**4 inch tilting rotary table for small mills**

**Who and why**
- Owners of bench mills and drill presses, in home workshops and small repair shops.
- They drill hole circles, mill arcs and cut angled faces. Tables for larger machines use up too much height under the spindle.

**What it does**
- Holds work on a round 100 mm table, turned by a hand crank.
- Turns without limit; an angle can be set to a quarter of a degree.
- Spins freely by hand for centring, after using one key at most.
- Tilts from level to upright, set by eye to within 1 degree, and locks at any angle.

**Loads**
- Work up to 10 kg, its centre of mass up to 50 mm off the table's face.
- Drilling thrust of 500 N anywhere over the table, up to 50 mm off its face, level or tilted.
- Milling side force of 200 N at the same height.
- Cutter torque of 7 N m with the table locked.
- Cranking against 4 N m with no more than 25 N at the hand. The cutter must not drive the table back.

**Limits**
- Height when level: 75 mm at most.
- Mass: 5.5 kg at most, so that one person can lift it onto the machine.

**Must fit**
- The machine's table: two M8 or 5/16 inch bolts or studs in one T-slot.
- The flat M6 T-nuts of our clamping kit: neck 7.7 mm wide, head 13 x 4 mm, 9 mm high overall, 13 mm long.

**Environment**
- Metal chips and cutting oil every day. Chips must not reach the drive.
- Oiled daily by the user; wear in the drive can be taken up without new parts.

**Business**
- 2,000 a year.
- Factory cost: 60 euros at most.
- Processes and suppliers are open.

**Design reasoning**

## What the cutter does to it

Tilting is the hard case. With the table upright, 500 N pushes down on work standing 50 mm off the face. The moment depends on where the tilt axis lies, so layout comes first. Cutter torque is 7 N m with the table locked and 4 N m while cranking.

## Tilting without growing taller

A cradle with its pivots under the table's centre is the obvious layout. Body and table need about 54 mm of depth, so the pivots sit about 27 mm under the face. Upright, the rim needs 50 mm of radius above an 8 mm base: 50 + 8 + 27 = 85 mm when level. The limit is 75.

I hinge the body at its back edge instead, 44 mm behind the table's axis and 22 mm up. Level, the face is at 66 mm. Upright, the centre is at 22 + 44 = 66 mm and the rim clears the machine by 16 mm.

The price is leverage. Upright, the thrust acts 44 + 50 = 94 mm from the pin: 47 N m. The work adds 98 N x 94 mm = 9 N m and the table's own weight at most 2, so the lock must hold 58 N m.

An M10 bolt runs in an arc slot of 27 mm radius and squeezes a cast quadrant between its washer and the body. Oil on the quadrant can lower the friction to 0.10, and at 20 N m the bolt would then hold only 54 N m. So it is tempered to class 8.8 and tightened to 30 N m, which pulls 30 / (0.2 x 0.010) = 15 kN, or 259 MPa in the thread. Two oiled faces hold 2 x 0.10 x 15,000 x 0.027 = 81 N m. A small bar in the bolt's head snugs it while the angle is set; a 16 mm spanner tightens it for cutting.

Pads on the base stop the body at level, and the slot's end stops it at 91 degrees, so 90 can always be set. Upright, the body's heel comes down over the back mounting bolt, so a pocket in it clears the nut.

## Turning, reading and letting go

A single-start worm on 36 teeth gives 10 degrees a turn. Sixty lines on the dial are then 10 minutes each, 1.9 mm apart. With a worm pitch diameter of 16 mm the lead angle is 3.6 degrees, below the friction angle of about 6, so the cutter can't drive it back.

| Question | Chosen | Alternative | Why it loses |
|---|---|---|---|
| Tilt axis | hinge at the back | cradle under the centre | 85 mm high |
| Ratio | 36 teeth, module 1 | 72 teeth, module 1 | wheel 74 mm across; worm reaches past the table's rim |
| Release | eccentric sleeve | hinged worm housing | another casting, pivot and spring, against the cost aim |
| Table support | flat seat, plain journal, one ball bearing | two precision bearings | cost; the seat is already wide |
| Wheel teeth | plain helical | throated | a separate cut for each wheel, against the cost aim |

The worm shaft runs in a sleeve whose bore is 1.75 mm off centre. Turned back 120 degrees, the sleeve draws the worm 2.6 mm away, and it clears the teeth by 0.6 mm. The same movement takes up wear. One screw closes the slit boss round the sleeve.

The worm's thrust faces wear too. With the handwheel seated on a shoulder of the shaft, that would take a thicker washer. So the handwheel slides up to the washer, with room for 0.25 mm of wear, and a set screw on a flat of the shaft holds it there. If the worm took all of the cutter's 7 N m, it would push with 7 / 0.018 = 389 N. At 3 N m the screw presses with 3 / (0.2 x 0.005) = 3 kN, and two oiled faces hold 2 x 0.10 x 3,000 = 600 N.

Cranking against 4 N m puts 4 / 0.018 = 222 N on the teeth. At a friction of 0.1 the worm needs 0.30 N m and its thrust face 0.16. On pegs 24 mm from the axis that is 19 N.

The 63 mm handwheel stays 3.5 mm above the machine's table, and 2 mm with the worm released. The crank points 26 degrees to the right of the front. Straight ahead, the sleeve's collar would cover part of the front bolt's washer.

## Carrying the table

The table's underside lies on the body's top. A step 79.97 mm across runs in an 80 mm bore just below and takes side loads. A 6003 bearing guides the spindle's end, and a flange under its inner ring stops lift. Upright, thrust and work tip the table with 598 N x 65 mm = 39 N m. Over a seat about 47 mm in radius, that pulls on the bearing with 0.83 kN, against a static rating near 3.2 kN.

A brass screw presses on the step. At 740 N, with oil on the step, it holds 2 x 0.10 x 740 x 0.040 = 5.9 N m, short of 7 without the worm's help. Upright, 500 N at the table's rim turns it with 25 N m. The worm would then take (25 - 5.9) / 0.018 = 1.06 kN, more than the handwheel's screw holds. So the lock must press with 25 / (2 x 0.10 x 0.040) = 3.1 kN: two steel M6 screws with brass tips, which aren't in the model yet.

## Slots in a thin table

The kit's nuts allow low slots: throat 8, head room 14 x 5, depth 11. The table's rim is 15 thick, so 4 mm stays below them. An M6 stud at 10 N m pulls 8.3 kN. Each lip carries half, 1.75 mm from its root, on a section 13 x 5 mm under a ring groove: 134 MPa in bending. That is too near the strength of grey iron, so the table is C45.

## Pieces for two thousand a year

Sand casting suits this volume: patterns are cheap, and the fits are machined anyway. The base plate is 8 mm thick. Twice that would add about 0.8 kg and 8 mm, and use up the slack in both limits.

| Piece | Material | Process | What it asks |
|---|---|---|---|
| Base, body | cast iron | sand cast, machined, painted | 1 degree draft, 2 mm stock, fillets |
| Table | steel C45 | turned, milled, ground | slots open at both ends; grinding reliefs |
| Worm wheel | brass C360 | turned, hobbed | plain bore and faces |
| Worm shaft | steel C45 | turned, milled, hardened, ground | run-out behind the worm |
| Sleeve | steel 11SMnPb30 | turned, milled | off-centre bore in a second setting |
| Handwheel, dial, pegs, flange, lock bar | steel 11SMnPb30 | turned | bar sizes, chamfers |
| Tilt pin, tilt lock bolt | steel C45 | turned; pin ground, bolt hardened and tempered | plain outlines |
| Table lock screw | brass C360 | turned, broached | hexagon bar; drilled deeper than the socket |
| Tilt scale | aluminium 5052-H32 | laser cut, engraved, rolled | holes clear of the ends |

The bearing, the other screws, washers, rivets and ball oiler are bought.

## Building it from the inside out

1. Press the wheel on the spindle; press bearing and oiler into the body.
2. Lower the table in. Fit the flange and its screw, take out the lift, and lock that screw with a set screw from above.
3. Build the crank on its sleeve, with the handwheel set to 0.05 mm of end play. Slide it in with the worm swung out, then fit the keeping screw and clamp screw.
4. Fit the table lock, set the body on the base and push in the pin.
5. Set the scale's zero with the table level, rivet it, and fit the tilt lock.

## Check against the brief

| Target | Verdict |
|---|---|
| 100 mm table, endless turning | met |
| Quarter of a degree | 10 minute lines allow it, if approached from one side; the errors of wheel and worm have yet to be measured, as 15 minutes are only 0.08 mm at the teeth; 0.1 mm backlash and 0.05 end play are 29 minutes on reversal |
| Free spinning, one key | met: the clamp screw's 4 mm key also fits the socket in the table lock's head, which would otherwise take a tool of its own |
| Tilt 0 to 90, within 1 degree | met; 1 degree lines 0.75 mm apart |
| Work, 500 N and 200 N | tilt lock met by calculation: with oil on the quadrant and its bolt at 30 N m, it holds 81 N m against 58; to be tested. Table lock missed when upright, 5.9 N m against 25, until it has the two M6 screws |
| 7 N m locked | missed by the present lock alone, 5.9 N m by calculation, with the worm behind it; the stronger lock is to be tested with oil on the step |
| 25 N at the hand | 19 N by calculation, before friction in the shaft's journal and at the table's seat and step; this has to be added, as only 6 N is left for it, and the whole tested |
| Not driven back | met by the lead angle; to be tested under vibration |
| Height 75 mm | met, 66.5 over the handwheel |
| Mass 5.5 kg | met, 4.7 |
| M8 or 5/16 bolts | met, 8.5 mm holes 125 apart |
| Flat M6 nuts | met, 0.3 mm play at the neck |
| Chips kept out | met by body and table around the gears; fluid can still creep in, as only the bearing has seals |
| Daily oil, wear taken up | oiling met by the ball oiler; tooth wear met by the sleeve; wear of the worm's thrust faces met by sliding the handwheel up to its washer, with a fresh drop of threadlocker on the screw; its hold against the worm's thrust, 600 N against 389 by calculation, has to be tested |
| 60 euros | not costed, which has to be done for 2,000 a year before release; served by castings, one bearing, plain wheel teeth and the sleeve |

Four weak spots stay open, and the buyer has yet to be asked about them. The tilt is clamped on the left only, so thrust on the right twists the body; how far has to be worked out, and a second clamp at the lug may be needed. The unthroated wheel touches the worm over a small area and wears sooner. The handwheel stands 0.5 mm above the table's face, in the way of long flat work. Ordinary size 8 T-nuts don't fit the low slots.

design.py (build123d, millimetres) builds the pieces and their assembly, and ends with product, the parts list, where each made piece names the folder of its shop programs. Its other words: bodies: what moves as one, the first standing still; joins: how the copies of a body hold; joints: a tree, each at 0 in the pose drawn; after: joints that move first; holds_by: the pair that keeps a setting, or hand, or load; stops: copies that meet at the end of a range; couples: gears, screws, belts and cables; order: each copy with the way it comes from, and how far; show: about six seconds of the product at work; stands: false if it is held, hung or bolted down; mounted: what a wall, door or bench holds; comes_out: pulls right out; carries: the load of its use; yearly: how many are made in a year; spec: the ratings, loads, sizes and flows of such a product; turn: leaves its place by turning; tolerances: datums, sizes and fits that matter, by piece. Part 1 of 2:

FILE: design.py
"""100 mm tilting rotary table, 36:1, 0 to 90 degrees."""
from math import acos, asin, atan, atan2, cos, degrees, hypot, pi, radians, sin, tan

from build123d import *


STOCK, DRAFT, CAST_FILLET = 2, 1, 3  # sand castings: machining stock, draft, root radius
PLAY, LEAD_IN = 0.03, 0.5  # running fits, taken off the shaft; chamfer of bores
EDGE = 0.4  # the long cut edges of table, body and base are broken by this much; tumbling takes the burrs off the rest
GRAVER, LINE_W = 60, 0.25  # graduations and index lines are fine vees: angle and width
LINE_DEEP = LINE_W / 2 / tan(radians(GRAVER / 2))

# Base: a plate with the quadrant at the left, a hinge lug at the right and two rest pads
BASE_X, BASE_T, BASE_BEVEL, BASE_CORNER = 3, 8, 3, 4
BASE_HALF = [(15, -78.5), (46.5, -53), (50, 60), (18, 77)]  # half width at y
MOUNT_Y, MOUNT_D, MOUNT_CBORE, MOUNT_DEEP = (-60, 65), 8.5, 17, 2  # M8 or 5/16 in bolts or studs, on ISO 7089 washers
PAD_Y, PAD_L, PAD_W = -32, 30, 12  # the body lies on it at 0 degrees
BOSS_PAD_AT, BOSS_PAD = (37.5, -44), (11, 16, 2)  # under the crank's boss
PIVOT_Y, PIVOT_Z, PIN_D, PIN_L, TILT, OVERTRAVEL = 44, 22, 9.5, 105, 90, 1
LUG_X, LUG_T, LUG_R, LUG_PLAY = 34, 11, 11, 0.8  # the lug only carries the pin; the quadrant locates the body
SIDE_X, QUAD_T, QUAD_R, QUAD_END = -49, 12.7, 42.5, 88
QUAD_BACK, QUAD_SLOPE, FOOT_Y, FOOT_X = 57, 30, -1, -36
ARC_R, ARC_W = 27, 10.5  # slot for the tilt lock
QUAD_X, QUAD_FRONT, PIN_SCREW_X = SIDE_X - QUAD_T, PIVOT_Y - QUAD_R, LUG_X + LUG_T / 2

# Tilt scale: angles rise from the level of the pivot
SCALE_W, SCALE_T, SCALE_FOOT, SCALE_END, SCALE_ZERO = 11.5, 0.76, 1.5, 86, -10
SCALE_TICKS, SCALE_LINE, SCALE_DEEP = (1.5, 2.5, 3.5), 0.15, 0.3  # at 1, 5 and 10 degrees
SCALE_X, SCALE_HOLE, RIVET_Z, RIVET_ANGLE, RIVET_OFF = SIDE_X - QUAD_T / 2, 3.5, 5.5, 70, -0.8
RIVET_D, RIVET_L, RIVET_HEAD, RIVET_K, RIVET_HOLE = 3, 6, 5.2, 1.8, 6

# Body
BODY_Z, BODY_TOP, BODY_R, FRONT_Y, BODY_BEVEL = 12, 51, 52, -50.5, 0.7
CRANK_ANGLE, BOSS_FACE, BOSS_X, BOSS_BACK = 26, 57, 67, [(66, -16.5), (48, -12)]
RELIEF_ANGLE, RELIEF_AT, RELIEF_Z = 203, 49, 27  # flat with a ledge beside the table lock
MARK_ANGLE, MARK_R = 330, (51, 56)  # the table's scale is read here
POINTER_R = (44, 49)  # the tilt scale is read here
CAVITY_D, FLOOR_Z, FLOOR_FILLET, HEEL_Y = 75, 28, 10, 53
GUIDE_D, GUIDE_Z = 80, 43.5  # H7 bore in which the table's step runs; it takes the side load of cutter and lock
POCKET_Y, POCKET_Z, POCKET_W, POCKET_R = 47, 29, 24, 10  # upright, the back stud and its nut stand in this pocket of the heel
KNUCKLE_R, NOTCH_Y, NOTCH_Z, NOTCH_R = PIVOT_Z - BODY_Z, 25, 36, 6.5
BEARING_D, BEARING_OD, BEARING_W, BEARING_Z, SHOULDER_D = 17, 35, 10, 14, 31  # ISO 15, 6003, with C3 clearance
BEARING_SEAT, SPINDLE_D = BEARING_OD - 0.01, BEARING_D + 0.003  # M7 and j5: light fits, which leave the balls their play and let the flange screw draw the table down
LOCK_ANGLE, LOCK_Z, OILER_ANGLE, OILER_Z, OILER_D, OILER_L, OILER_TIGHT = 225, 47, 240, 44.5, 6, 6, 0.025
OIL_WAY, OIL_DEEP, OIL_AT, OIL_GROOVE, OIL_PORT = 2, 7, 44.2, 0.8, 3  # oil rises to a groove in the table's seat, and goes on through the sleeve to journal and worm
CLAMP_AT, CLAMP_CBORE, CLAMP_DEEP, CLAMP_L = (43, 48.5), 9.5, 6, 20  # across and along the crank
SLIT_W, SLIT_SAW, SLIT_EDGE, SLIT_END = 1.6, 63, 35.5, 40

TABLE_D, TABLE_TOP, TABLE_CHAMFER, TABLE_POSE, TABLE_FILM = 100, 66, 2, -7, 0.02
SLOT_W, SLOT_DEEP, SLOT_HEAD_W, SLOT_HEAD_H = 8, 11, 14, 5
RING_RADII, RING_DEEP = [13 + 7.5 * i for i in range(5)], 1
CENTRE_D, CENTRE_DEEP, CENTRE_CSK = 10, 20, 14
TABLE_TICKS, TABLE_TICK_L, TABLE_TICK_W, TABLE_SECTORS = 72, (5, 3), 0.35, 6
STEP_D, STEP_Z, STEP_BEVEL = GUIDE_D - PLAY, 45, 0.3  # the table's journal, on which the lock bears
HUB_D, SEAT_D, SEAT_TIGHT, UNDERCUT_W = 24, 18, 0.05, 1.1  # the wheel's press fit, h6 in H7, carries the table's torque
FLANGE_D, FLANGE_T, CSK_D, FLANGE_SCREW_L = 22, 4, 13.5, 16
SPINDLE_END, SPINDLE_TAP, JAM_L, JAM_CLEAR = BEARING_Z + 1, 21, 10, 6.6  # the flange screw takes out the lift, and a set screw from above locks it

# Worm drive, with lengths along the crank from the middle of the worm
MODULE, TEETH, PRESSURE, WORM_PD, BACKLASH, WHEEL_W = 1, 36, 20, 16, 0.1, 10
LEAD, LEAD_ANGLE, WORM_AT, WORM_Z = pi * MODULE, degrees(atan(MODULE / WORM_PD)), (MODULE * TEETH + WORM_PD) / 2, 35
WORM_D, WORM_ROOT, WORM_L, NECK_D, NECK_END, GROOVE_R = WORM_PD + 2 * MODULE, WORM_PD - 2.5 * MODULE, 20, 13, 15, 1
GROOVE_TIP = LEAD / 2 + BACKLASH - 2.5 * MODULE * tan(radians(PRESSURE))
THRUST_D, SLEEVE_START, JOURNAL_D, END_D, SHAFT_END, RELIEF_D, RELIEF_END = 17, 18, 12, 10, 102, 10, 21
END_PLAY, FACE_BAND, SHIM_D, SHIM_T = 0.05, 0.015, 18, 1  # the end faces of sleeve and journal are held to this band; the handwheel is set to the end play at assembly
GRIP_AT, GRIP_L, FLAT_L, FLAT_DEEP = 97.5, 10, 6, 0.5  # the handwheel's set screw, at 3 N m on a flat of the shaft, holds it wherever it meets the thrust washer
SLEEVE_D, ECCENTRIC, MESH_ANGLE, BORE_END = 22, 1.75, 120, -12  # turned back by MESH_ANGLE, the worm clears the teeth by 0.6
SLEEVE_FIT = SLEEVE_D - 0.01  # h7 in H7, oiled: a close fit, as the iron boss bends little; the clamp screw takes 5 N m
SLEEVE_AT, SLEEVE_Z = WORM_AT - ECCENTRIC * cos(radians(MESH_ANGLE)), WORM_Z - ECCENTRIC * sin(radians(MESH_ANGLE))
OIL_END = CRANK_ANGLE + 270 + degrees(asin(SLEEVE_AT / OIL_AT))  # the oil groove ends over the sleeve
OIL_ALONG = (OIL_AT**2 - SLEEVE_AT**2) ** 0.5
KEEP_AT, KEEP_W, KEEP_DEEP, KEEP_CUTTER, KEEP_SPARE = 48, 4, 2, 32, 30  # groove for the set screw; its spare travel takes up backlash and wear
DOG_D, DOG_L, DOG_SCREW_L, DOG_GAP = 3.5, 2.5, 12, 0.2

# Crank
COLLAR_D, COLLAR_W, RIBS, RIB_CUTTER, RIB_DEEP = 41, 6, 56, 1.984, 0.4
DIAL_D, SLEEVE_END, INDEX_L, DIAL_PLAY = 36.5, 68, 3, 0.15
DIAL_TICKS, DIAL_TICK_L, DIAL_SECTORS = 60, (5, 2, 2, 3.5, 2, 2), 5  # 10 minutes each
FINE_LINES, FINE_FROM, FINE_TO = 120, 9, 15.5  # band of fine lines, which also gives a grip
DIAL_NECK, DIAL_SCREW_AT = 26, 11
HAND_D, HAND_AT, HAND_W, HAND_CHAMFER, HAND_HUB, HAND_POSE = 63, 91, 14, 1.2, 20, 32
KNURL_TEETH, KNURL_PITCH, KNURL_VEE, KNURL_DEEP = 80, 2.5, 120, 0.5  # cut diamond knurl; pitch and vee lie along the axis
HUB_FIT, SINK_D, TAKE_UP = HAND_HUB - 0.05, JOURNAL_D + 0.5, 0.5  # the hub carries the dial; its sunk end slides over the journal as the thrust faces wear
PEG_D, PEG_AT, PEG_LONG, PEG_SHORT = 6.35, 24, 25, 17
PEG_DIMPLE, PEG_LONG_DIMPLE, PEG_SHORT_DIMPLE = 120, 2.5, 4.5  # sunk tips: angle and diameters
PEG_SHANK, PEG_IN, PEG_TIGHT = 6, 9, 0.025  # the shank is knurled before it is pressed in
DIAL_L, HUB_L = HAND_AT - SLEEVE_END - 2 * DIAL_PLAY, HAND_AT - SLEEVE_END - SHIM_T - END_PLAY

# Locks
LOCK_AF, LOCK_HEAD, LOCK_L, LOCK_KEY, LOCK_SOCKET, LOCK_OPEN = 9.525, 11, 17, 4.05, 4, 0.2  # the socket takes the clamp screw's 4 mm key
LOCK_TIP, LOCK_TIP_L = 3, 1  # the brass tip bears wholly on the table's step and leaves no mark
BOLT_AF, BOLT_HEAD, WASHER_BORE, WASHER_D, WASHER_T = 15.875, 17, 10.5, 20, 2  # a 16 mm spanner tightens it for cutting, 30 N m; tempered to class 8.8
BOLT_D, BOLT_PITCH, BOLT_L, BOLT_THREAD, BOLT_TAP = 10, 1.5, 30, 20, 18  # M10
BAR_AT, BAR_D, BAR_L, BAR_IN, BAR_POSE = 9.5, 7.5, 13, 12, 30  # snugs the lock while the angle is set; swings clear of the machine's table
BOLT_Y = PIVOT_Y - ARC_R

UP = (Align.CENTER, Align.CENTER, Align.MIN)
DOWN = (Align.CENTER, Align.CENTER, Align.MAX)
CRANK = Plane.XZ.rotated((0, 0, CRANK_ANGLE))  # x across the crank, y up, z out along it
PIVOT = Plane((0, PIVOT_Y, PIVOT_Z), x_dir=(0, -1, 0), z_dir=(-1, 0, 0))  # x to the front, y up, z to the left


def polar(radius, angle):
    return radius * cos(radians(angle)), radius * sin(radians(angle))


def crank_xy(across, along):
    return tuple(CRANK.from_local_coords((across, 0, along)))[:2]


def radial(angle, radius, z):
    """A plane that looks outward from the z axis."""
    return Plane((*polar(radius, angle), z), x_dir=(*polar(1, angle + 90), 0), z_dir=(*polar(1, angle), 0))


def wall_radius(z):
    return BODY_R - (z - BODY_Z + STOCK) * tan(radians(DRAFT))


def turned(*outline):
    """A solid of revolution about z from (diameter, z) corners."""
    with BuildPart() as solid:
        with BuildSketch(Plane.XZ):
            Polygon(*[(d / 2, z) for d, z in outline], align=None)
        revolve(axis=Axis.Z)
    return solid.part


def drilled(d, depth, point=140):
    """A blind hole down from z = 0, with the drill's point."""
    return turned((0, 0), (d, 0), (d, -depth), (0, -depth - d / 2 / tan(radians(point / 2))))


def tapped(d, pitch, depth):
    """A blind thread down from z = 0, drilled three pitches deeper."""
    core, end = d - pitch, -depth - 3 * pitch
    return turned((0, 0), (d, 0), (d, -depth), (core, -depth), (core, end), (0, end - core / 2 / tan(radians(70))))


def scribed(start, end):
    """An index line along x, sunk into z = 0."""
    with BuildPart() as line:
        with BuildSketch(Plane.YZ.offset(start)):
            Polygon((0, -LINE_DEEP), (LINE_W, LINE_DEEP), (-LINE_W, LINE_DEEP), align=None)
        extrude(amount=end - start)
    return line.part


def graduation(d, width, count, lengths, z, sectors, first=0):
    """The lines of a drum's sector about +x, rising from z: x and y of each vee's root, its start and its end."""
    lines, each = [], count // sectors
    for i in range(-each // 2, each // 2):
        angle, slope = 360 * (i + first) / count, tan(radians(GRAVER / 2))
        (x, y), (across, lean) = polar(d / 2, angle), polar(width / 2, angle)
        lines.append((x - across / slope, y + lean * slope, z, z + lengths[i % len(lengths)]))
    return lines


def engraved(lines, sectors):
    vee = lambda x, y, z: Face(Wire.make_polygon([(x, y, z), (x + 4 * LINE_DEEP, y - 2 * LINE_W, z), (x + 4 * LINE_DEEP, y + 2 * LINE_W, z)]))
    return [Rot(0, 0, 360 * i / sectors) * Solid.extrude(vee(x, y, start), (0, 0, end - start)) for x, y, start, end in lines for i in range(sectors)]


def rivet_seats():
    return [Plane((SCALE_X + RIVET_OFF, QUAD_FRONT, RIVET_Z), z_dir=(0, -1, 0)),
            Plane(PIVOT.location * radial(RIVET_ANGLE, QUAD_R, -SCALE_X - RIVET_OFF).location)]


def base_casting():
    lean = tan(radians(DRAFT))
    with BuildPart() as casting:
        with BuildSketch(Plane.XY.offset(-STOCK)) as plan:
            Polygon(*[(BASE_X + w, y) for w, y in BASE_HALF], *[(BASE_X - w, y) for w, y in BASE_HALF[::-1]], align=None)
            fillet(plan.vertices(), BASE_CORNER)
        extrude(amount=BASE_T + STOCK, taper=DRAFT)
        chamfer(casting.edges().group_by(Axis.Z)[-1], BASE_BEVEL)
        with BuildSketch(Plane.XY.offset(-STOCK)):  # foot of the quadrant
            Polygon((QUAD_X, FOOT_Y), (FOOT_X, FOOT_Y), (FOOT_X, QUAD_BACK), (QUAD_X, QUAD_BACK), align=None)
        extrude(amount=BASE_T + STOCK, taper=DRAFT)
        with BuildSketch(Plane.XY.offset(BASE_T)):
            with Locations((0, PAD_Y)):
                SlotOverall(PAD_L, PAD_W)
            with Locations(BOSS_PAD_AT):
                RectangleRounded(*BOSS_PAD)
        extrude(amount=BODY_Z + STOCK - BASE_T, taper=DRAFT)
        with BuildPart():  # hinge lug
            with BuildSketch(Plane.XY.offset(BASE_T)):
                with Locations((PIN_SCREW_X - STOCK / 2, PIVOT_Y)):
                    Rectangle(LUG_T + STOCK + 1, 2 * LUG_R + 2 * (PIVOT_Z - BASE_T) * lean)
            lug = extrude(amount=PIVOT_Z + LUG_R - BASE_T, taper=DRAFT)
            fillet(lug.edges().filter_by(Axis.X).group_by(Axis.Z)[-1], LUG_R - 0.5)
        roots = casting.edges().filter_by_position(Axis.Z, BASE_T - 0.01, BASE_T + 0.01)
        top = casting.faces().filter_by(Plane.XY).filter_by_position(Axis.Z, BASE_T - 0.01, BASE_T + 0.01)[0]
        fillet([edge for wire in top.inner_wires() for edge in wire.edges() if edge in roots], CAST_FILLET - 1)
        with BuildPart():  # quadrant
            tip = Vector(polar(QUAD_R, QUAD_END))
            with BuildSketch(PIVOT.offset(-FOOT_X)):
                Circle(QUAD_R + STOCK)
                Rectangle(QUAD_R + 2 * STOCK, 2 * PIVOT_Z, align=(Align.MIN, Align.MAX))
                with Locations(tip):
                    Rectangle(4 * QUAD_R, QUAD_R, QUAD_SLOPE, align=(Align.CENTER, Align.MIN), mode=Mode.SUBTRACT)
            extrude(amount=3 * QUAD_T)
            with BuildSketch(Plane.XY.offset(-STOCK)):
                with Locations((SCALE_X, (QUAD_FRONT - STOCK + QUAD_BACK) / 2)):
                    Rectangle(QUAD_T + 2 * STOCK + 2, QUAD_BACK - QUAD_FRONT + STOCK + 1)
            extrude(amount=2 * QUAD_R, taper=DRAFT, mode=Mode.INTERSECT)
        with BuildSketch(Plane.XZ.offset(-QUAD_BACK + 1)):  # radius at the quadrant's root
            with Locations((SIDE_X + STOCK + 0.7 + CAST_FILLET, BASE_T + CAST_FILLET)):
                Rectangle(2 * CAST_FILLET, CAST_FILLET, align=Align.MAX)
                Circle(CAST_FILLET, mode=Mode.SUBTRACT)
        extrude(amount=QUAD_BACK - FOOT_Y - 2)
    return casting.part


def arc_slot_angles():
    """The slot's far end meets the lock bolt just past upright."""
    return -2, TILT + OVERTRAVEL - degrees((ARC_W - BOLT_D) / 2 / ARC_R)


def make_base():
    with BuildPart() as base:
        add(base_casting())
        split(bisect_by=Plane.XY)
        split(bisect_by=Plane.YZ.offset(QUAD_X))
        with Locations((0, PAD_Y, BODY_Z)):
            Box(2 * BODY_R, 4 * PAD_W, 2 * STOCK, align=UP, mode=Mode.SUBTRACT)
        with Locations(((SIDE_X + LUG_X) / 2, PIVOT_Y, BASE_T + 1)):  # between the cheeks
            Box(LUG_X - SIDE_X, 2 * QUAD_R + 10, 2 * QUAD_R, align=UP, mode=Mode.SUBTRACT)
        with BuildSketch(PIVOT.offset(-SIDE_X - STOCK - 1.5)):  # the edge under the scale
            Rectangle(QUAD_R + 2 * STOCK, 3 * QUAD_R, align=(Align.MIN, Align.CENTER))
            Circle(QUAD_R, mode=Mode.SUBTRACT)
            Rectangle(QUAD_R, 2 * QUAD_R, align=(Align.MIN, Align.MAX), mode=Mode.SUBTRACT)
        extrude(amount=2 * QUAD_T, mode=Mode.SUBTRACT)
        with BuildSketch(PIVOT.offset(-SIDE_X)):
            start, end = arc_slot_angles()
            with BuildLine(mode=Mode.PRIVATE) as arc:
                CenterArc((0, 0), ARC_R, start, end - start)
            SlotArc(arc.wire(), ARC_W)
        extrude(amount=QUAD_T, mode=Mode.SUBTRACT)
        with Locations(PIVOT):
            Hole(PIN_D / 2)
        with Locations(*[(BASE_X, y, BASE_T) for y in MOUNT_Y]):
            CounterBoreHole(MOUNT_D / 2, MOUNT_CBORE / 2, MOUNT_DEEP)
        with Locations((PIN_SCREW_X, PIVOT_Y, PIVOT_Z)):
            Cylinder(5 / 2, 2 * LUG_R, align=UP, mode=Mode.SUBTRACT)  # M5
        with Locations(*rivet_seats()):
            add(drilled(RIVET_D, RIVET_HOLE, 118), mode=Mode.SUBTRACT)
    return base.part


def scale_ticks():
    """Angle and length of each degree's line."""
    return [(SCALE_ZERO + i, SCALE_TICKS[(i % 5 == 0) + (i % 10 == 0)]) for i in range(TILT + 1)]


def make_tilt_scale():
    outer = QUAD_R + SCALE_T
    with BuildPart() as strip:
        with BuildSketch():
            with BuildLine():
                Line((QUAD_R + SCALE_T / 2, SCALE_FOOT - PIVOT_Z), (QUAD_R + SCALE_T / 2, 0))
                CenterArc((0, 0), QUAD_R + SCALE_T / 2, 0, SCALE_END)
            trace(line_width=SCALE_T)
        extrude(amount=SCALE_W / 2, both=True)
        seats = [Plane((outer, RIVET_Z - PIVOT_Z, -RIVET_OFF), z_dir=(1, 0, 0)), radial(RIVET_ANGLE, outer, -RIVET_OFF)]
        with Locations(*seats):
            Cylinder(SCALE_HOLE / 2, 3 * SCALE_T, mode=Mode.SUBTRACT)
        lines = []
        for angle, length in scale_ticks():
            place = Rot(0, 0, angle) * Pos(outer, 0) if angle >= 0 else Pos(outer, outer * tan(radians(angle)))
            lines.append(place * Pos(0, 0, -SCALE_W / 2) * Box(2 * SCALE_DEEP, SCALE_LINE, 2 * length, mode=Mode.PRIVATE))
        add(lines, mode=Mode.SUBTRACT)
    return strip.part


def body_casting():
    front, face = FRONT_Y - STOCK - 0.5, BOSS_FACE + STOCK + 0.5
    c, s = polar(1, CRANK_ANGLE)
    with BuildPart() as casting:
        with BuildSketch(Plane.XY.offset(BODY_Z - STOCK)) as plan:
            Circle(BODY_R)
            Polygon((0, 0), (-24, -45.5), (-8, front), ((face + front * c) / s, front), (BOSS_X, (BOSS_X * s - face) / c), *BOSS_BACK, align=None)
            Polygon((-BODY_R, 0), (LUG_X + STOCK + 0.5, 0), (LUG_X + STOCK + 0.5, HEEL_Y), (-BODY_R, HEEL_Y), align=None)  # heel for the hinge
            fillet(plan.vertices().filter_by(lambda v: v.X > LUG_X or v.Y > PIVOT_Y), CAST_FILLET)
        extrude(amount=BODY_TOP - BODY_Z + 2 * STOCK, taper=DRAFT)
        with BuildSketch(Plane.XY.offset(BODY_TOP + STOCK)):
            Circle(CAVITY_D / 2)
        extrude(amount=FLOOR_Z - BODY_TOP - STOCK, taper=1.5 * DRAFT, mode=Mode.SUBTRACT)
        fillet(casting.edges().filter_by_position(Axis.Z, FLOOR_Z - 0.01, FLOOR_Z + 0.01), FLOOR_FILLET)
    return casting.part


def bevel_planes():
    """The broken edges above and below the front and the boss's face."""
    faces = radial(270, -FRONT_Y - BODY_BEVEL, 0), radial(270 + CRANK_ANGLE, BOSS_FACE - BODY_BEVEL, 0)
    return [Plane(face.origin + (0, 0, z), z_dir=face.z_dir + (0, 0, up)) for face in faces for z, up in ((BODY_TOP, 1), (BODY_Z, -1))]


def make_body():
    with BuildPart() as body:
        add(body_casting())
        for face in (Plane.XY.offset(BODY_TOP), Plane.YX.offset(-BODY_Z), Plane.XZ.offset(-FRONT_Y), Plane.ZY.offset(-SIDE_X), CRANK.offset(BOSS_FACE), *bevel_planes()):
            split(bisect_by=face, keep=Keep.BOTTOM)
        with Locations(radial(RELIEF_ANGLE, RELIEF_AT, RELIEF_Z)):
            Box(BODY_R, BODY_TOP, 10, align=(Align.CENTER, Align.MIN, Align.MIN), mode=Mode.SUBTRACT)
        with BuildSketch():  # room for the base's lug
            with Locations((LUG_X - LUG_PLAY, NOTCH_Y)):
                RectangleRounded(BODY_R, BODY_R, NOTCH_R, align=(Align.MIN, Align.MIN))
        extrude(amount=NOTCH_Z, mode=Mode.SUBTRACT)
        with BuildSketch(PIVOT):  # knuckle
            Rectangle(2 * KNUCKLE_R, 2 * KNUCKLE_R, align=(Align.MAX, Align.MAX))
            Circle(KNUCKLE_R, mode=Mode.SUBTRACT)
        extrude(amount=BODY_R, both=True, mode=Mode.SUBTRACT)
        with Locations(PIVOT):
            Hole(PIN_D / 2)
        with BuildSketch(Plane.XY.offset(POCKET_Z)):
            with Locations((BASE_X, POCKET_Y)):
                RectangleRounded(POCKET_W, POCKET_W, POCKET_R, align=(Align.CENTER, Align.MIN))
        extrude(amount=BODY_TOP - POCKET_Z, mode=Mode.SUBTRACT)
        add(turned((0, BODY_TOP), (GUIDE_D + 2 * LEAD_IN, BODY_TOP), (GUIDE_D, BODY_TOP - LEAD_IN), (GUIDE_D, GUIDE_Z), (0, GUIDE_Z)), mode=Mode.SUBTRACT)
        with Locations(Plane.YX.offset(-BODY_Z)):
            CounterSinkHole(BEARING_SEAT / 2, BEARING_OD / 2 + LEAD_IN, BEARING_Z + BEARING_W - BODY_Z, 90)
        Hole(SHOULDER_D / 2)
        with Locations(CRANK * Pos(SLEEVE_AT, SLEEVE_Z, BOSS_FACE)):
            CounterSinkHole(SLEEVE_D / 2, SLEEVE_D / 2 + LEAD_IN, BOSS_FACE - BORE_END, 90)
        with BuildSketch(Plane.XY.offset(SLEEVE_Z)):
            SlotCenterPoint(crank_xy(SLIT_EDGE + SLIT_SAW / 2, BOSS_FACE), crank_xy(SLIT_EDGE + SLIT_SAW / 2, SLIT_END), SLIT_SAW)
        extrude(amount=SLIT_W / 2, both=True, mode=Mode.SUBTRACT)
        with Locations((*crank_xy(*CLAMP_AT), BODY_TOP)):
            CounterBoreHole(5.5 / 2, CLAMP_CBORE / 2, CLAMP_DEEP, BODY_TOP - SLEEVE_Z)
            add(tapped(5, 0.8, CLAMP_DEEP + CLAMP_L + 2), mode=Mode.SUBTRACT)
        with Locations(crank_xy(SLEEVE_AT, KEEP_AT)):
            Cylinder(5 / 2, SLEEVE_Z, align=UP, mode=Mode.SUBTRACT)  # M5
        with Locations(PIVOT.offset(-SIDE_X)):
            with Locations((ARC_R, 0)):
                add(tapped(BOLT_D, BOLT_PITCH, BOLT_TAP), mode=Mode.SUBTRACT)
            add(Rot(0, 0, SCALE_ZERO) * scribed(*POINTER_R), mode=Mode.SUBTRACT)
        add(Pos(0, 0, BODY_TOP) * Rot(0, 0, MARK_ANGLE) * scribed(*MARK_R), mode=Mode.SUBTRACT)
        with Locations(radial(LOCK_ANGLE, BODY_R, LOCK_Z)):
            Cylinder(5 / 2, BODY_R - CAVITY_D / 2, align=DOWN, mode=Mode.SUBTRACT)  # M5
        with Locations(radial(OILER_ANGLE, wall_radius(OILER_Z) + 0.5, OILER_Z)):
            add(drilled(OILER_D, OILER_L + 1, 118), mode=Mode.SUBTRACT)
        with Locations(*[(*polar(OIL_AT, angle), BODY_TOP) for angle in (OILER_ANGLE, OIL_END)]):
            add(drilled(OIL_WAY, OIL_DEEP), mode=Mode.SUBTRACT)
        with BuildSketch(Plane.XZ.rotated((0, 0, OILER_ANGLE))):
            Polygon((OIL_AT, BODY_TOP - OIL_GROOVE), (OIL_AT + OIL_GROOVE, BODY_TOP), (OIL_AT - OIL_GROOVE, BODY_TOP), align=None)
        revolve(axis=Axis.Z, revolution_arc=OIL_END - OILER_ANGLE, mode=Mode.SUBTRACT)
    return body.part


def table_outline():
    """From the top's rim down to the spindle's end."""
    under, wheel, seat = BODY_TOP + TABLE_FILM, WORM_Z + WHEEL_W / 2, SEAT_D + SEAT_TIGHT
    return [(TABLE_D - 2 * TABLE_CHAMFER, TABLE_TOP), (TABLE_D, TABLE_TOP - TABLE_CHAMFER), (TABLE_D, under + EDGE), (TABLE_D - 2 * EDGE, under), (STEP_D, under),
            (STEP_D, STEP_Z + STEP_BEVEL), (STEP_D - 2 * STEP_BEVEL, STEP_Z), (HUB_D, STEP_Z), (HUB_D, wheel), (seat, wheel), (seat, wheel - WHEEL_W - 1),
            (SPINDLE_D, wheel - WHEEL_W - 3), (SPINDLE_D, SPINDLE_END + 0.5), (SPINDLE_D - 1, SPINDLE_END)]


def table_undercuts():
    """Diameter and shoulder of the grinding reliefs at the step and at the wheel's seat."""
    return [(GUIDE_D - 0.6, BODY_TOP + TABLE_FILM), (SEAT_D - 0.6, WORM_Z + WHEEL_W / 2)]


def table_lines():
    return graduation(TABLE_D, TABLE_TICK_W, TABLE_TICKS, TABLE_TICK_L, BODY_TOP, TABLE_SECTORS, 1)


def make_table():
    with BuildPart() as table:
        add(turned((0, TABLE_TOP), *table_outline(), (0, SPINDLE_END)))
        for d, shoulder in table_undercuts():
            add(Pos(0, 0, shoulder - UNDERCUT_W) * make_ring(d, TABLE_D, UNDERCUT_W), mode=Mode.SUBTRACT)
        for r in RING_RADII:
            add(turned((2 * (r - RING_DEEP), TABLE_TOP), (2 * (r + RING_DEEP), TABLE_TOP), (2 * r, TABLE_TOP - RING_DEEP)), mode=Mode.SUBTRACT)
        with Locations((0, 0, TABLE_TOP)):
            CounterSinkHole(CENTRE_D / 2, CENTRE_CSK / 2, CENTRE_DEEP, 90)
            add(drilled(CENTRE_D, CENTRE_DEEP), mode=Mode.SUBTRACT)
            add(drilled(JAM_CLEAR, TABLE_TOP - SPINDLE_END - SPINDLE_TAP), mode=Mode.SUBTRACT)
        Hole(6 / 2)  # M6
        with Locations(*[Location((0, 0, TABLE_TOP - SLOT_DEEP), angle) for angle in (0, 90)]):
            Box(TABLE_D, SLOT_W, SLOT_DEEP, align=UP, mode=Mode.SUBTRACT)
            Box(TABLE_D, SLOT_HEAD_W, SLOT_HEAD_H, align=UP, mode=Mode.SUBTRACT)
        with BuildSketch(Plane.XZ, Plane.YZ):  # broken edges of the slots' lips
            with Locations((0, TABLE_TOP)):
                RegularPolygon(SLOT_W / 2 + EDGE, 4)
        extrude(amount=TABLE_D / 2, both=True, mode=Mode.SUBTRACT)
        add(engraved(table_lines(), TABLE_SECTORS), mode=Mode.SUBTRACT)
    return table.part


def make_worm_wheel():
    pitch = MODULE * TEETH / 2
    base, root, tip = pitch * cos(radians(PRESSURE)), pitch - 1.25 * MODULE, pitch + MODULE
    involute = lambda r: degrees(tan(acos(base / r)) - acos(base / r)) if r > base else 0
    half_gap = lambda r: 90 / TEETH - involute(pitch) + involute(r)
    radii = [root + (tip - root) * i / 5 for i in range(6)]
    twist = degrees(WHEEL_W * tan(radians(LEAD_ANGLE)) / pitch)
    with BuildPart() as wheel:
        with BuildSketch(mode=Mode.PRIVATE) as teeth:
            with BuildLine():
                for i in range(TEETH):
                    gap, next_gap = 360 / TEETH * i - twist / 2, 360 / TEETH * (i + 1) - twist / 2
                    rising = Spline([polar(r, gap + half_gap(r)) for r in radii])
                    falling = Spline([polar(r, next_gap - half_gap(r)) for r in radii])
                    RadiusArc(rising @ 1, falling @ 1, -tip)
                    Line(polar(root, gap - half_gap(root)), rising @ 0)
            make_face()
        add(Solid.extrude_linear_with_rotation(teeth.face(), (0, 0, 0), (0, 0, WHEEL_W), twist))
        with Locations((0, 0, WHEEL_W)):
            CounterSinkHole(SEAT_D / 2, SEAT_D / 2 + LEAD_IN, counter_sink_angle=90)
    return wheel.part


def shaft_outline():
    """From the worm's end to the handwheel's."""
    journal, end, shoulder = JOURNAL_D - PLAY, END_D - PLAY, HAND_AT - HUB_L
    return [(NECK_D, -WORM_L / 2), (WORM_D, -WORM_L / 2 + 1.5), (WORM_D, WORM_L / 2), (THRUST_D, WORM_L / 2),
            (THRUST_D, SLEEVE_START), (journal, SLEEVE_START), (journal, shoulder - 0.2), (journal - 0.4, shoulder), (end, shoulder), (end, SHAFT_END - 0.5), (end - 1, SHAFT_END)]


def make_worm_shaft():
    turns, over = int(WORM_L / 2 / LEAD) + 1, WORM_D / 2 + 0.3
    flank = (over - WORM_ROOT / 2) * tan(radians(PRESSURE))
    with BuildPart(mode=Mode.PRIVATE) as groove:
        with BuildSketch(Plane.XZ):
            Polygon((WORM_ROOT / 2, -GROOVE_TIP / 2), (over, -GROOVE_TIP / 2 - flank), (over, GROOVE_TIP / 2 + flank), (WORM_ROOT / 2, GROOVE_TIP / 2), align=None)
        sweep(path=Edge.make_helix(LEAD, LEAD, WORM_PD / 2), is_frenet=True)
    with BuildPart() as shaft:
        add(turned((0, -WORM_L / 2), *shaft_outline(), (0, SHAFT_END)).rotate(Axis.Z, 90))
        with BuildSketch(Plane.YZ):  # run-out of the worm, and grinding relief
            for root, start, end in (NECK_D, WORM_L / 2, NECK_END), (RELIEF_D, SLEEVE_START, RELIEF_END):
                with Locations((root / 2, start)):
                    RectangleRounded(WORM_D, end - start, GROOVE_R, align=Align.MIN)
        revolve(axis=Axis.Z, mode=Mode.SUBTRACT)
        for i in range(-turns, turns):
            add(Pos(0, 0, i * LEAD) * groove.part, mode=Mode.SUBTRACT)
        with Locations((END_D / 2 - FLAT_DEEP, 0, GRIP_AT)):
            Box(END_D, END_D, FLAT_L, align=(Align.MIN, Align.CENTER, Align.CENTER), mode=Mode.SUBTRACT)
    return shaft.part


def keep_groove():
    """Radius of the cutter's path, and its two angles. The far end stops on the set screw with the worm swung out."""
    path, tip = SLEEVE_D / 2 - KEEP_DEEP + KEEP_CUTTER / 2, SLEEVE_D / 2 - KEEP_DEEP + DOG_GAP
    corner = hypot(tip, DOG_D / 2)
    short = degrees(acos((corner**2 + path**2 - (KEEP_CUTTER / 2) ** 2) / (2 * corner * path)) - atan2(DOG_D / 2, tip))
    return path, 270 - MESH_ANGLE - KEEP_SPARE, 270 - short


def make_sleeve():
    shank, collar = SLEEVE_FIT, BOSS_FACE + COLLAR_W
    with BuildPart() as sleeve:
        add(turned((0, SLEEVE_START), (shank - 1, SLEEVE_START), (shank, SLEEVE_START + 0.5), (shank, BOSS_FACE), (COLLAR_D, BOSS_FACE), (COLLAR_D, collar), (0, collar)))
        with Locations((0, 0, BOSS_FACE)), PolarLocations((COLLAR_D + RIB_CUTTER) / 2 - RIB_DEEP, RIBS):
            Cylinder(RIB_CUTTER / 2, COLLAR_W, align=UP, mode=Mode.SUBTRACT)
        with Locations((ECCENTRIC, 0, collar)):
            Cylinder(DIAL_D / 2, SLEEVE_END - collar, align=UP)
            Hole(JOURNAL_D / 2, SLEEVE_END)
        with Locations(Pos(ECCENTRIC, 0) * radial(90 - MESH_ANGLE, DIAL_D / 2, SLEEVE_END).location):
            add(Rot(0, 0, 90) * scribed(-INDEX_L, 0), mode=Mode.SUBTRACT)
        with Locations(radial(90 - MESH_ANGLE, SLEEVE_D / 2, OIL_ALONG)):  # lies under the body's oil way while the worm is in mesh
            Cylinder(OIL_PORT / 2, SLEEVE_D / 2, align=DOWN, mode=Mode.SUBTRACT)
        with BuildSketch(Plane.XY.offset(KEEP_AT)):
            path, start, end = keep_groove()
            with BuildLine(mode=Mode.PRIVATE) as arc:
                CenterArc((0, 0), path, start, end - start)
            SlotArc(arc.wire(), KEEP_CUTTER)
        extrude(amount=KEEP_W / 2, both=True, mode=Mode.SUBTRACT)
    return sleeve.part


def dial_lines():
    return graduation(DIAL_D, LINE_W, DIAL_TICKS, DIAL_TICK_L, 0, DIAL_SECTORS) + graduation(DIAL_D, LINE_W, FINE_LINES, [FINE_TO - FINE_FROM], FINE_FROM, DIAL_SECTORS)


def make_dial():
    with BuildPart() as dial:
        Cylinder(DIAL_D / 2, FINE_TO, align=UP)
        Cylinder(DIAL_NECK / 2, DIAL_L, align=UP)
        with Locations((0, 0, DIAL_L)):
            CounterSinkHole(HAND_HUB / 2, HAND_HUB / 2 + LEAD_IN, counter_sink_angle=90)
        add(engraved(dial_lines(), DIAL_SECTORS), mode=Mode.SUBTRACT)
        with Locations(radial(0, 0, DIAL_SCREW_AT)):
            Cylinder(4 / 2, DIAL_D, align=UP, mode=Mode.SUBTRACT)  # M4
    return dial.part


def diamonds():
    """A drum covered with four-sided pyramids, a little wider than the handwheel."""
    rows, rise = int(HAND_W / KNURL_PITCH) + 1, KNURL_PITCH / 2 / tan(radians(KNURL_VEE / 2))
    at = lambda i, j: (*polar(HAND_D / 2 - KNURL_DEEP + rise * ((i + j) % 2) * (abs(j) < rows), 180 * i / KNURL_TEETH), (HAND_W + j * KNURL_PITCH) / 2)
    facets = [[at(i, j) for i in range(2 * KNURL_TEETH)] for j in (-rows, rows)]
    for i in range(2 * KNURL_TEETH):
        for j in range(-rows, rows):
            a, b, c, d = at(i, j), at(i + 1, j), at(i + 1, j + 1), at(i, j + 1)
            facets += [(a, b, d), (b, c, d)] if (i + j) % 2 else [(a, b, c), (a, c, d)]
    return Solid(Shell([Face(Wire.make_polygon(corners)) for corners in facets]))


def make_handwheel():
    with BuildPart() as wheel:
        Cylinder(HAND_D / 2, HAND_W, align=UP)
        chamfer(wheel.edges().filter_by(GeomType.CIRCLE), HAND_CHAMFER)
        with Locations((0, 0, HAND_W)):
            CounterSinkHole(END_D / 2, END_D / 2 + LEAD_IN, counter_sink_angle=90)
            with Locations((0, PEG_AT), (0, -PEG_AT)):
                add(drilled(PEG_SHANK, PEG_IN + 1, 118), mode=Mode.SUBTRACT)
        with Locations(radial(0, HAND_D / 2, GRIP_AT - HAND_AT)):  # M5 at the bottom of a clear hole
            add(drilled(5.5, HAND_D / 4), mode=Mode.SUBTRACT)
            Cylinder(5 / 2, HAND_D / 2, align=DOWN, mode=Mode.SUBTRACT)
        add(diamonds(), mode=Mode.INTERSECT)
        add(turned((END_D, 0), (END_D, TAKE_UP - HUB_L), (SINK_D, TAKE_UP - HUB_L), (SINK_D, -HUB_L), (HUB_FIT, -HUB_L), (HUB_FIT, 0)))
    return wheel.part


def peg_outline(length):
    shank = PEG_SHANK + PEG_TIGHT
    return [(shank - 1, -PEG_IN), (shank, 1 - PEG_IN), (shank, 0), (PEG_D, 0), (PEG_D, length - 0.5), (PEG_D - 1, length)]


def peg(length, dimple):
    return turned((0, -PEG_IN), *peg_outline(length), (dimple, length), (0, length - dimple / 2 / tan(radians(PEG_DIMPLE / 2))))


def make_long_peg():
    return peg(PEG_LONG, PEG_LONG_DIMPLE)


def make_short_peg():
    return peg(PEG_SHORT, PEG_SHORT_DIMPLE)


def make_flange():
    with BuildPart() as flange:
        Cylinder(FLANGE_D / 2, FLANGE_T, align=DOWN)
        chamfer(flange.edges().sort_by(Axis.Z)[-1], 0.5)
        CounterSinkHole(6.6 / 2, CSK_D / 2, counter_sink_angle=90)
    return flange.part


def make_tilt_pin():
    with BuildPart() as pin:
        Cylinder((PIN_D - PLAY) / 2, PIN_L, align=UP)
        chamfer(pin.edges().filter_by(GeomType.CIRCLE), 0.5)
    return pin.part


def hexagon_head(across, height):
    corners = across / cos(radians(30))
    with BuildPart() as head:
        with BuildSketch():
            RegularPolygon(corners / 2, 6)
        extrude(amount=height)
        add(turned((0, 0), (corners + 1, 0), (corners + 1, height - (corners + 1 - across) / 2 * tan(radians(30))), (across, height), (0, height)), mode=Mode.INTERSECT)
    return head.part


def lock_outline():
    return [(LOCK_TIP, -LOCK_L), (LOCK_TIP, LOCK_TIP_L - LOCK_L), (5, LOCK_TIP_L + 1 - LOCK_L), (5, 0)]  # M5


def make_table_lock_screw():
    with BuildPart() as screw:
        add(hexagon_head(LOCK_AF, LOCK_HEAD))
        add(turned((0, -LOCK_L), *lock_outline(), (0, 0)))
        with Locations((0, 0, LOCK_HEAD)):
            add(drilled(LOCK_KEY + 0.15, LOCK_SOCKET + 2, 118), mode=Mode.SUBTRACT)  # room for the broach's chips
        with BuildSketch(Plane.XY.offset(LOCK_HEAD)):
            RegularPolygon(LOCK_KEY / 2, 6, major_radius=False)
        extrude(amount=-LOCK_SOCKET, mode=Mode.SUBTRACT)
    return screw.part


def bolt_outline():
    return [(BOLT_D - 2, -BOLT_L), (BOLT_D, 1 - BOLT_L), (BOLT_D, 0)]


def make_tilt_lock_bolt():
    with BuildPart() as bolt:
        add(hexagon_head(BOLT_AF, BOLT_HEAD))
        add(turned((0, -BOLT_L), *bolt_outline(), (0, 0)))
        with Locations(radial(90, 0, BAR_AT)):
            Hole(6 / 2)  # M6, for the bar
    return bolt.part


def bar_outline():
    return [(4.6, -BAR_IN), (6, 0.7 - BAR_IN), (6, -2), (4.6, -2), (4.6, 0), (BAR_D, 0), (BAR_D, BAR_L - 0.5), (BAR_D - 1, BAR_L)]  # M6


def make_lock_bar():
    return turned((0, -BAR_IN), *bar_outline(), (0, BAR_L))


# Bought parts


def make_ring(bore, outside, width):
    return turned((bore, 0), (outside, 0), (outside, width), (bore, width))


def make_bearing_outer():
    seal, lip = 23, 30
    return turned((lip, 0), (BEARING_OD, 0), (BEARING_OD, BEARING_W), (lip, BEARING_W), (lip, BEARING_W - 0.3), (seal, BEARING_W - 0.3), (seal, 0.3), (lip, 0.3))


def socket_screw(key, depth, *outline):
    with BuildPart() as screw:
        add(turned((0, outline[0][1]), *outline, (0, outline[-1][1])))
        with BuildSketch(Plane.XY.offset(outline[0][1])):
            RegularPolygon(key / 2, 6, major_radius=False)
        extrude(amount=-depth, mode=Mode.SUBTRACT)
    return screw.part


def make_pin_screw():
    return socket_screw(2.5, 2.3, (5, 0), (5, -5.4), (3.8, -6))


def make_jam_screw():
    return socket_screw(3, 3, (6, 0), (6, 0.75 - JAM_L), (4.5, -JAM_L))


def make_grip_screw():
    return socket_screw(2.5, 2.3, (5, 0), (5, 0.6 - GRIP_L), (3.8, -GRIP_L))


def make_dog_screw():
    return socket_screw(2.5, 2.3, (5, 0), (5, DOG_L - DOG_SCREW_L), (DOG_D, DOG_L - DOG_SCREW_L), (DOG_D, -DOG_SCREW_L))


def make_dial_screw():
    return socket_screw(2, 2, (4, 0), (4, -7.25), (2.5, -8))


def make_clamp_screw():
    return socket_screw(4, 2.75, (7.7, 5), (8.5, 4.5), (8.5, 0), (5, 0), (5, 0.6 - CLAMP_L), (3.8, -CLAMP_L))


def make_flange_screw():
    return socket_screw(4, 2.6, (13.44, 0), (6, -3.72), (6, 0.6 - FLANGE_SCREW_L), (4.8, -FLANGE_SCREW_L))


def make_rivet():
    with BuildPart() as rivet:
        with BuildSketch(Plane.XZ):
            with BuildLine():
                TangentArc((0, RIVET_K), (RIVET_HEAD / 2, 0), tangent=(1, 0))
                Polyline((RIVET_HEAD / 2, 0), (RIVET_D / 2, 0), (RIVET_D / 2, 0.9 - RIVET_L), (0.38 * RIVET_D, -RIVET_L), (0, -RIVET_L), (0, RIVET_K))
            make_face()
        revolve(axis=Axis.Z)
    return rivet.part


def make_oiler():
    with BuildPart() as oiler:
        shell = OILER_D + OILER_TIGHT
        add(turned((3, -2), (3, 0), (shell, 0), (shell, -OILER_L), (4.8, -OILER_L), (4.8, -2)))
        with Locations((0, 0, -1.6)):
            Sphere(1.6)
    return oiler.part

on_sleeve = CRANK.location * Location((SLEEVE_AT, SLEEVE_Z, 0), MESH_ANGLE)
on_shaft = CRANK.location * Location((WORM_AT, WORM_Z, 0), HAND_POSE)
on_dial = on_shaft * Location((0, 0, SLEEVE_END + DIAL_PLAY), -HAND_POSE - 30)
on_bolt = PIVOT.location * Location((ARC_R, 0, WASHER_T - QUAD_X), BAR_POSE - 90)
on_lock = radial(LOCK_ANGLE, STEP_D / 2 + LOCK_OPEN + LOCK_L, LOCK_Z).location * Rot(0, 0, -40)
on_flange = Location((0, 0, BEARING_Z - FLANGE_T), (180, 0, 0))
on_flange_screw = on_flange * Pos(0, 0, (13.44 - CSK_D) / 2)
grip_r = END_D / 2 - FLAT_DEEP + GRIP_L
dog_z = SLEEVE_Z - SLEEVE_D / 2 + KEEP_DEEP - DOG_GAP - DOG_SCREW_L

if __name__ == "__main__":
    assembly = Compound(children=[
        Location() * make_base(),  # Base-1
        PIVOT.offset(-SCALE_X).location * make_tilt_scale(),  # Tilt scale-1
        *[seat.offset(SCALE_T).location * make_rivet() for seat in rivet_seats()],  # Scale rivet
        PIVOT.offset(-LUG_X - LUG_T).location * make_tilt_pin(),  # Tilt pin-1
        Location((PIN_SCREW_X, PIVOT_Y, PIVOT_Z + (PIN_D - PLAY) / 2 + 6)) * make_pin_screw(),  # Pin set screw-1
        Location() * make_body(),  # Body-1
        PIVOT.location * Pos(ARC_R, 0, -QUAD_X) * make_ring(WASHER_BORE, WASHER_D, WASHER_T),  # Lock washer-1
        on_bolt * make_tilt_lock_bolt(),  # Tilt lock bolt-1
        on_bolt * radial(90, BOLT_AF / 2, BAR_AT).location * make_lock_bar(),  # Lock bar-1
        Location((0, 0, BEARING_Z)) * make_bearing_outer(),  # Bearing outer ring-1
        Location((0, 0, BEARING_Z)) * make_ring(BEARING_D, 22.8, BEARING_W),  # Bearing inner ring-1
        Location((0, 0, 0), TABLE_POSE) * make_table(),  # Table-1
        Location((0, 0, WORM_Z - WHEEL_W / 2), CRANK_ANGLE + HAND_POSE / TEETH) * make_worm_wheel(),  # Worm wheel-1
        on_flange * make_flange(),  # Flange-1
        on_flange_screw * make_flange_screw(),  # Flange screw-1
        on_flange_screw * Location((0, 0, -FLANGE_SCREW_L - JAM_L), (180, 0, 0)) * make_jam_screw(),  # Jam screw-1
        on_lock * make_table_lock_screw(),  # Table lock screw-1
        radial(OILER_ANGLE, wall_radius(OILER_Z), OILER_Z).location * make_oiler(),  # Oiler-1
        on_sleeve * make_sleeve(),  # Sleeve-1
        Location((*crank_xy(SLEEVE_AT, KEEP_AT), dog_z), (180, 0, 0)) * make_dog_screw(),  # Sleeve set screw-1
        Location((*crank_xy(*CLAMP_AT), BODY_TOP - CLAMP_DEEP)) * make_clamp_screw(),  # Clamp screw-1
        on_shaft * make_worm_shaft(),  # Worm shaft-1
        on_shaft * Pos(0, 0, SLEEVE_END + END_PLAY) * make_ring(JOURNAL_D, SHIM_D, SHIM_T),  # Thrust washer-1
        on_dial * make_dial(),  # Dial-1
        on_dial * radial(0, HUB_FIT / 2 + 8, DIAL_SCREW_AT).location * make_dial_screw(),  # Dial screw-1
        on_shaft * Pos(0, 0, HAND_AT) * make_handwheel(),  # Handwheel-1
        on_shaft * radial(0, grip_r, GRIP_AT).location * make_grip_screw(),  # Handwheel screw-1
        on_shaft * Pos(0, -PEG_AT, HAND_AT + HAND_W) * make_long_peg(),  # Long peg-1
        on_shaft * Pos(0, PEG_AT, HAND_AT + HAND_W) * make_short_peg(),  # Short peg-1
    ])


def thread(male, d, pitch, start, end):
    return {"male": male, "d": d, "pitch": pitch, "from": list(start), "to": list(end)}


OUT, LOCK_OUT = list(CRANK.z_dir), [*polar(1, LOCK_ANGLE), 0]
IN = list(-CRANK.z_dir)
product = {
    "name": "4 inch tilting rotary table",
    "yearly": 2000,
    "pieces": {
        "Base": {"folder": "base", "material": "cast iron", "finish": "black paint"},
        "Body": {"folder": "body", "material": "cast iron", "finish": "#a3a39c paint", "threads": [
            thread(False, BOLT_D, BOLT_PITCH, (SIDE_X, BOLT_Y, PIVOT_Z), (SIDE_X + BOLT_TAP, BOLT_Y, PIVOT_Z)),
            thread(False, 5, 0.8, (*polar(BODY_R, LOCK_ANGLE), LOCK_Z), (*polar(GUIDE_D / 2, LOCK_ANGLE), LOCK_Z))]},
        "Table": {"folder": "table", "material": "steel C45", "finish": "steel"},
        "Worm wheel": {"folder": "worm_wheel", "material": "brass C360", "finish": "brass"},
        "Worm shaft": {"folder": "worm_shaft", "material": "steel C45", "finish": "steel"},
        "Sleeve": {"folder": "sleeve", "material": "free-cutting steel 11SMnPb30", "finish": "steel"},
        "Dial": {"folder": "dial", "material": "free-cutting steel 11SMnPb30", "finish": "chrome"},
        "Handwheel": {"folder": "handwheel", "material": "free-cutting steel 11SMnPb30", "finish": "blackened steel"},
        "Long peg": {"folder": "long_peg", "material": "free-cutting steel 11SMnPb30", "finish": "nickel"},
        "Short peg": {"folder": "short_peg", "material": "free-cutting steel 11SMnPb30", "finish": "nickel"},
        "Flange": {"folder": "flange", "material": "free-cutting steel 11SMnPb30", "finish": "blackened steel"},
        "Tilt pin": {"folder": "tilt_pin", "material": "steel C45", "finish": "steel"},
        "Tilt scale": {"folder": "tilt_scale", "material": "aluminium 5052-H32", "finish": "aluminium"},
        "Table lock screw": {"folder": "table_lock_screw", "material": "brass C360", "finish": "nickel", "threads": [
            thread(True, 5, 0.8, (0, 0, -2), (0, 0, LOCK_TIP_L - LOCK_L))]},
        "Tilt lock bolt": {"folder": "tilt_lock_bolt", "material": "steel C45", "finish": "nickel", "threads": [
            thread(True, BOLT_D, BOLT_PITCH, (0, 0, BOLT_THREAD - BOLT_L), (0, 0, -BOLT_L)), thread(False, 6, 1, (0, BOLT_AF / 2, BAR_AT), (0, -BOLT_AF / 2, BAR_AT))]},
        "Lock bar": {"folder": "lock_bar", "material": "free-cutting steel 11SMnPb30", "finish": "blackened steel", "threads": [
            thread(True, 6, 1, (0, 0, -2), (0, 0, -BAR_IN))]},
        "Bearing outer ring": {"bought": "BEARING 6003"},
        "Bearing inner ring": {"bought": "BEARING 6003"},
        "Flange screw": {"bought": f"ISO10642 M6x{FLANGE_SCREW_L}"},
        "Jam screw": {"bought": f"ISO4026 M6x{JAM_L}"},
        "Clamp screw": {"bought": f"ISO4762 M5x{CLAMP_L}", "finish": "blackened steel"},
        "Pin set screw": {"bought": "ISO4026 M5x6"},  # this and the handwheel's go in with threadlocker
        "Handwheel screw": {"bought": f"ISO4026 M5x{GRIP_L}"},
        "Dial screw": {"bought": "ISO4026 M4x8"},
        "Sleeve set screw": {"bought": "dog point set screw M5 x 12, ISO 4028, with locking patch", "material": "steel", "finish": "blackened steel", "grams": 1.3, "threads": [
            thread(True, 5, 0.8, (0, 0, 0), (0, 0, DOG_L - DOG_SCREW_L))]},
        "Lock washer": {"bought": "ISO7089 M10", "finish": "blackened steel"},
        "Thrust washer": {"bought": "shim ring 12 x 18 x 1, steel, DIN 988", "material": "steel strip, cold rolled", "finish": "steel", "grams": 1.1},
        "Scale rivet": {"bought": "grooved pin 3 x 6, round head, steel, ISO 8746", "material": "mild steel", "finish": "zinc steel", "grams": 0.5},
        "Oiler": {"bought": "press-in ball oiler 6 x 6", "material": "brass", "finish": "nickel", "grams": 1},
    },
    "bodies": {
        "base": ["Base-1", "Tilt scale-1", "Scale rivet-1", "Scale rivet-2", "Tilt pin-1", "Pin set screw-1"],
        "body": ["Body-1", "Bearing outer ring-1", "Oiler-1", "Sleeve set screw-1", "Clamp screw-1", "Lock washer-1"],
        "tilt lock": ["Tilt lock bolt-1", "Lock bar-1"],
        "table": ["Table-1", "Worm wheel-1", "Bearing inner ring-1", "Flange-1", "Flange screw-1", "Jam screw-1"],
        "table lock": ["Table lock screw-1"],
        "sleeve": ["Sleeve-1"],
        "crank": ["Worm shaft-1", "Thrust washer-1", "Handwheel-1", "Handwheel screw-1", "Long peg-1", "Short peg-1"],
        "dial": ["Dial-1", "Dial screw-1"],
    },
    "joins": [["Worm wheel-1", "Table-1", "press"], ["Bearing outer ring-1", "Body-1", "press"], ["Bearing inner ring-1", "Table-1", "press"],
              ["Oiler-1", "Body-1", "press"], ["Long peg-1", "Handwheel-1", "press"], ["Short peg-1", "Handwheel-1", "press"],
              ["Scale rivet-1", "Base-1", "press"], ["Scale rivet-2", "Base-1", "press"]],
    "joints": [
        {"name": "tilt", "type": "hinge", "on": "base", "moves": "body", "at": [0, PIVOT_Y, PIVOT_Z], "axis": [-1, 0, 0], "range": [0, TILT + OVERTRAVEL],
         "after": {"tilt lock": 90}, "holds_by": ["Lock washer-1", "Base-1"]},  # the body's side presses on the quadrant too
        {"name": "tilt lock", "type": "screw", "on": "body", "moves": "tilt lock", "at": [QUAD_X, BOLT_Y, PIVOT_Z], "axis": [-1, 0, 0],
         "pitch": BOLT_PITCH, "range": [0, 11 * 360], "comes_out": True},
        {"name": "table", "type": "hinge", "on": "body", "moves": "table", "at": [0, 0, BODY_TOP], "axis": [0, 0, 1]},
        {"name": "table lock", "type": "screw", "on": "body", "moves": "table lock", "at": [*polar(BODY_R, LOCK_ANGLE), LOCK_Z], "axis": [-v for v in LOCK_OUT],
         "pitch": 0.8, "range": [-15 * 360, 360 * LOCK_OPEN / 0.8], "comes_out": True},
        {"name": "release", "type": "hinge", "on": "body", "moves": "sleeve", "at": [*crank_xy(SLEEVE_AT, KEEP_AT), SLEEVE_Z], "axis": IN, "range": [0, MESH_ANGLE],
         "holds_by": ["Body-1", "Sleeve-1"]},
        {"name": "crank", "type": "hinge", "on": "sleeve", "moves": "crank", "at": [*crank_xy(WORM_AT, KEEP_AT), WORM_Z], "axis": OUT},
        {"name": "zero", "type": "hinge", "on": "crank", "moves": "dial", "at": [*crank_xy(WORM_AT, HAND_AT - DIAL_L / 2), WORM_Z], "axis": OUT,
         "holds_by": ["Dial screw-1", "Handwheel-1"]},
    ],
    "stops": [{"joint": "tilt", "at": 0, "between": ["Body-1", "Base-1"]}, {"joint": "tilt", "at": TILT + OVERTRAVEL, "between": ["Tilt lock bolt-1", "Base-1"]},
              {"joint": "table lock", "at": 360 * LOCK_OPEN / 0.8, "between": ["Table lock screw-1", "Table-1"]},
              {"joint": "release", "at": MESH_ANGLE, "between": ["Sleeve-1", "Sleeve set screw-1"]}],
    # holds only while the worm is in mesh: released, the table turns freely by hand
    "couples": [{"follows": "table", "drive": "crank", "ratio": 1 / TEETH, "between": ["Worm wheel-1", "Worm shaft-1"]}],
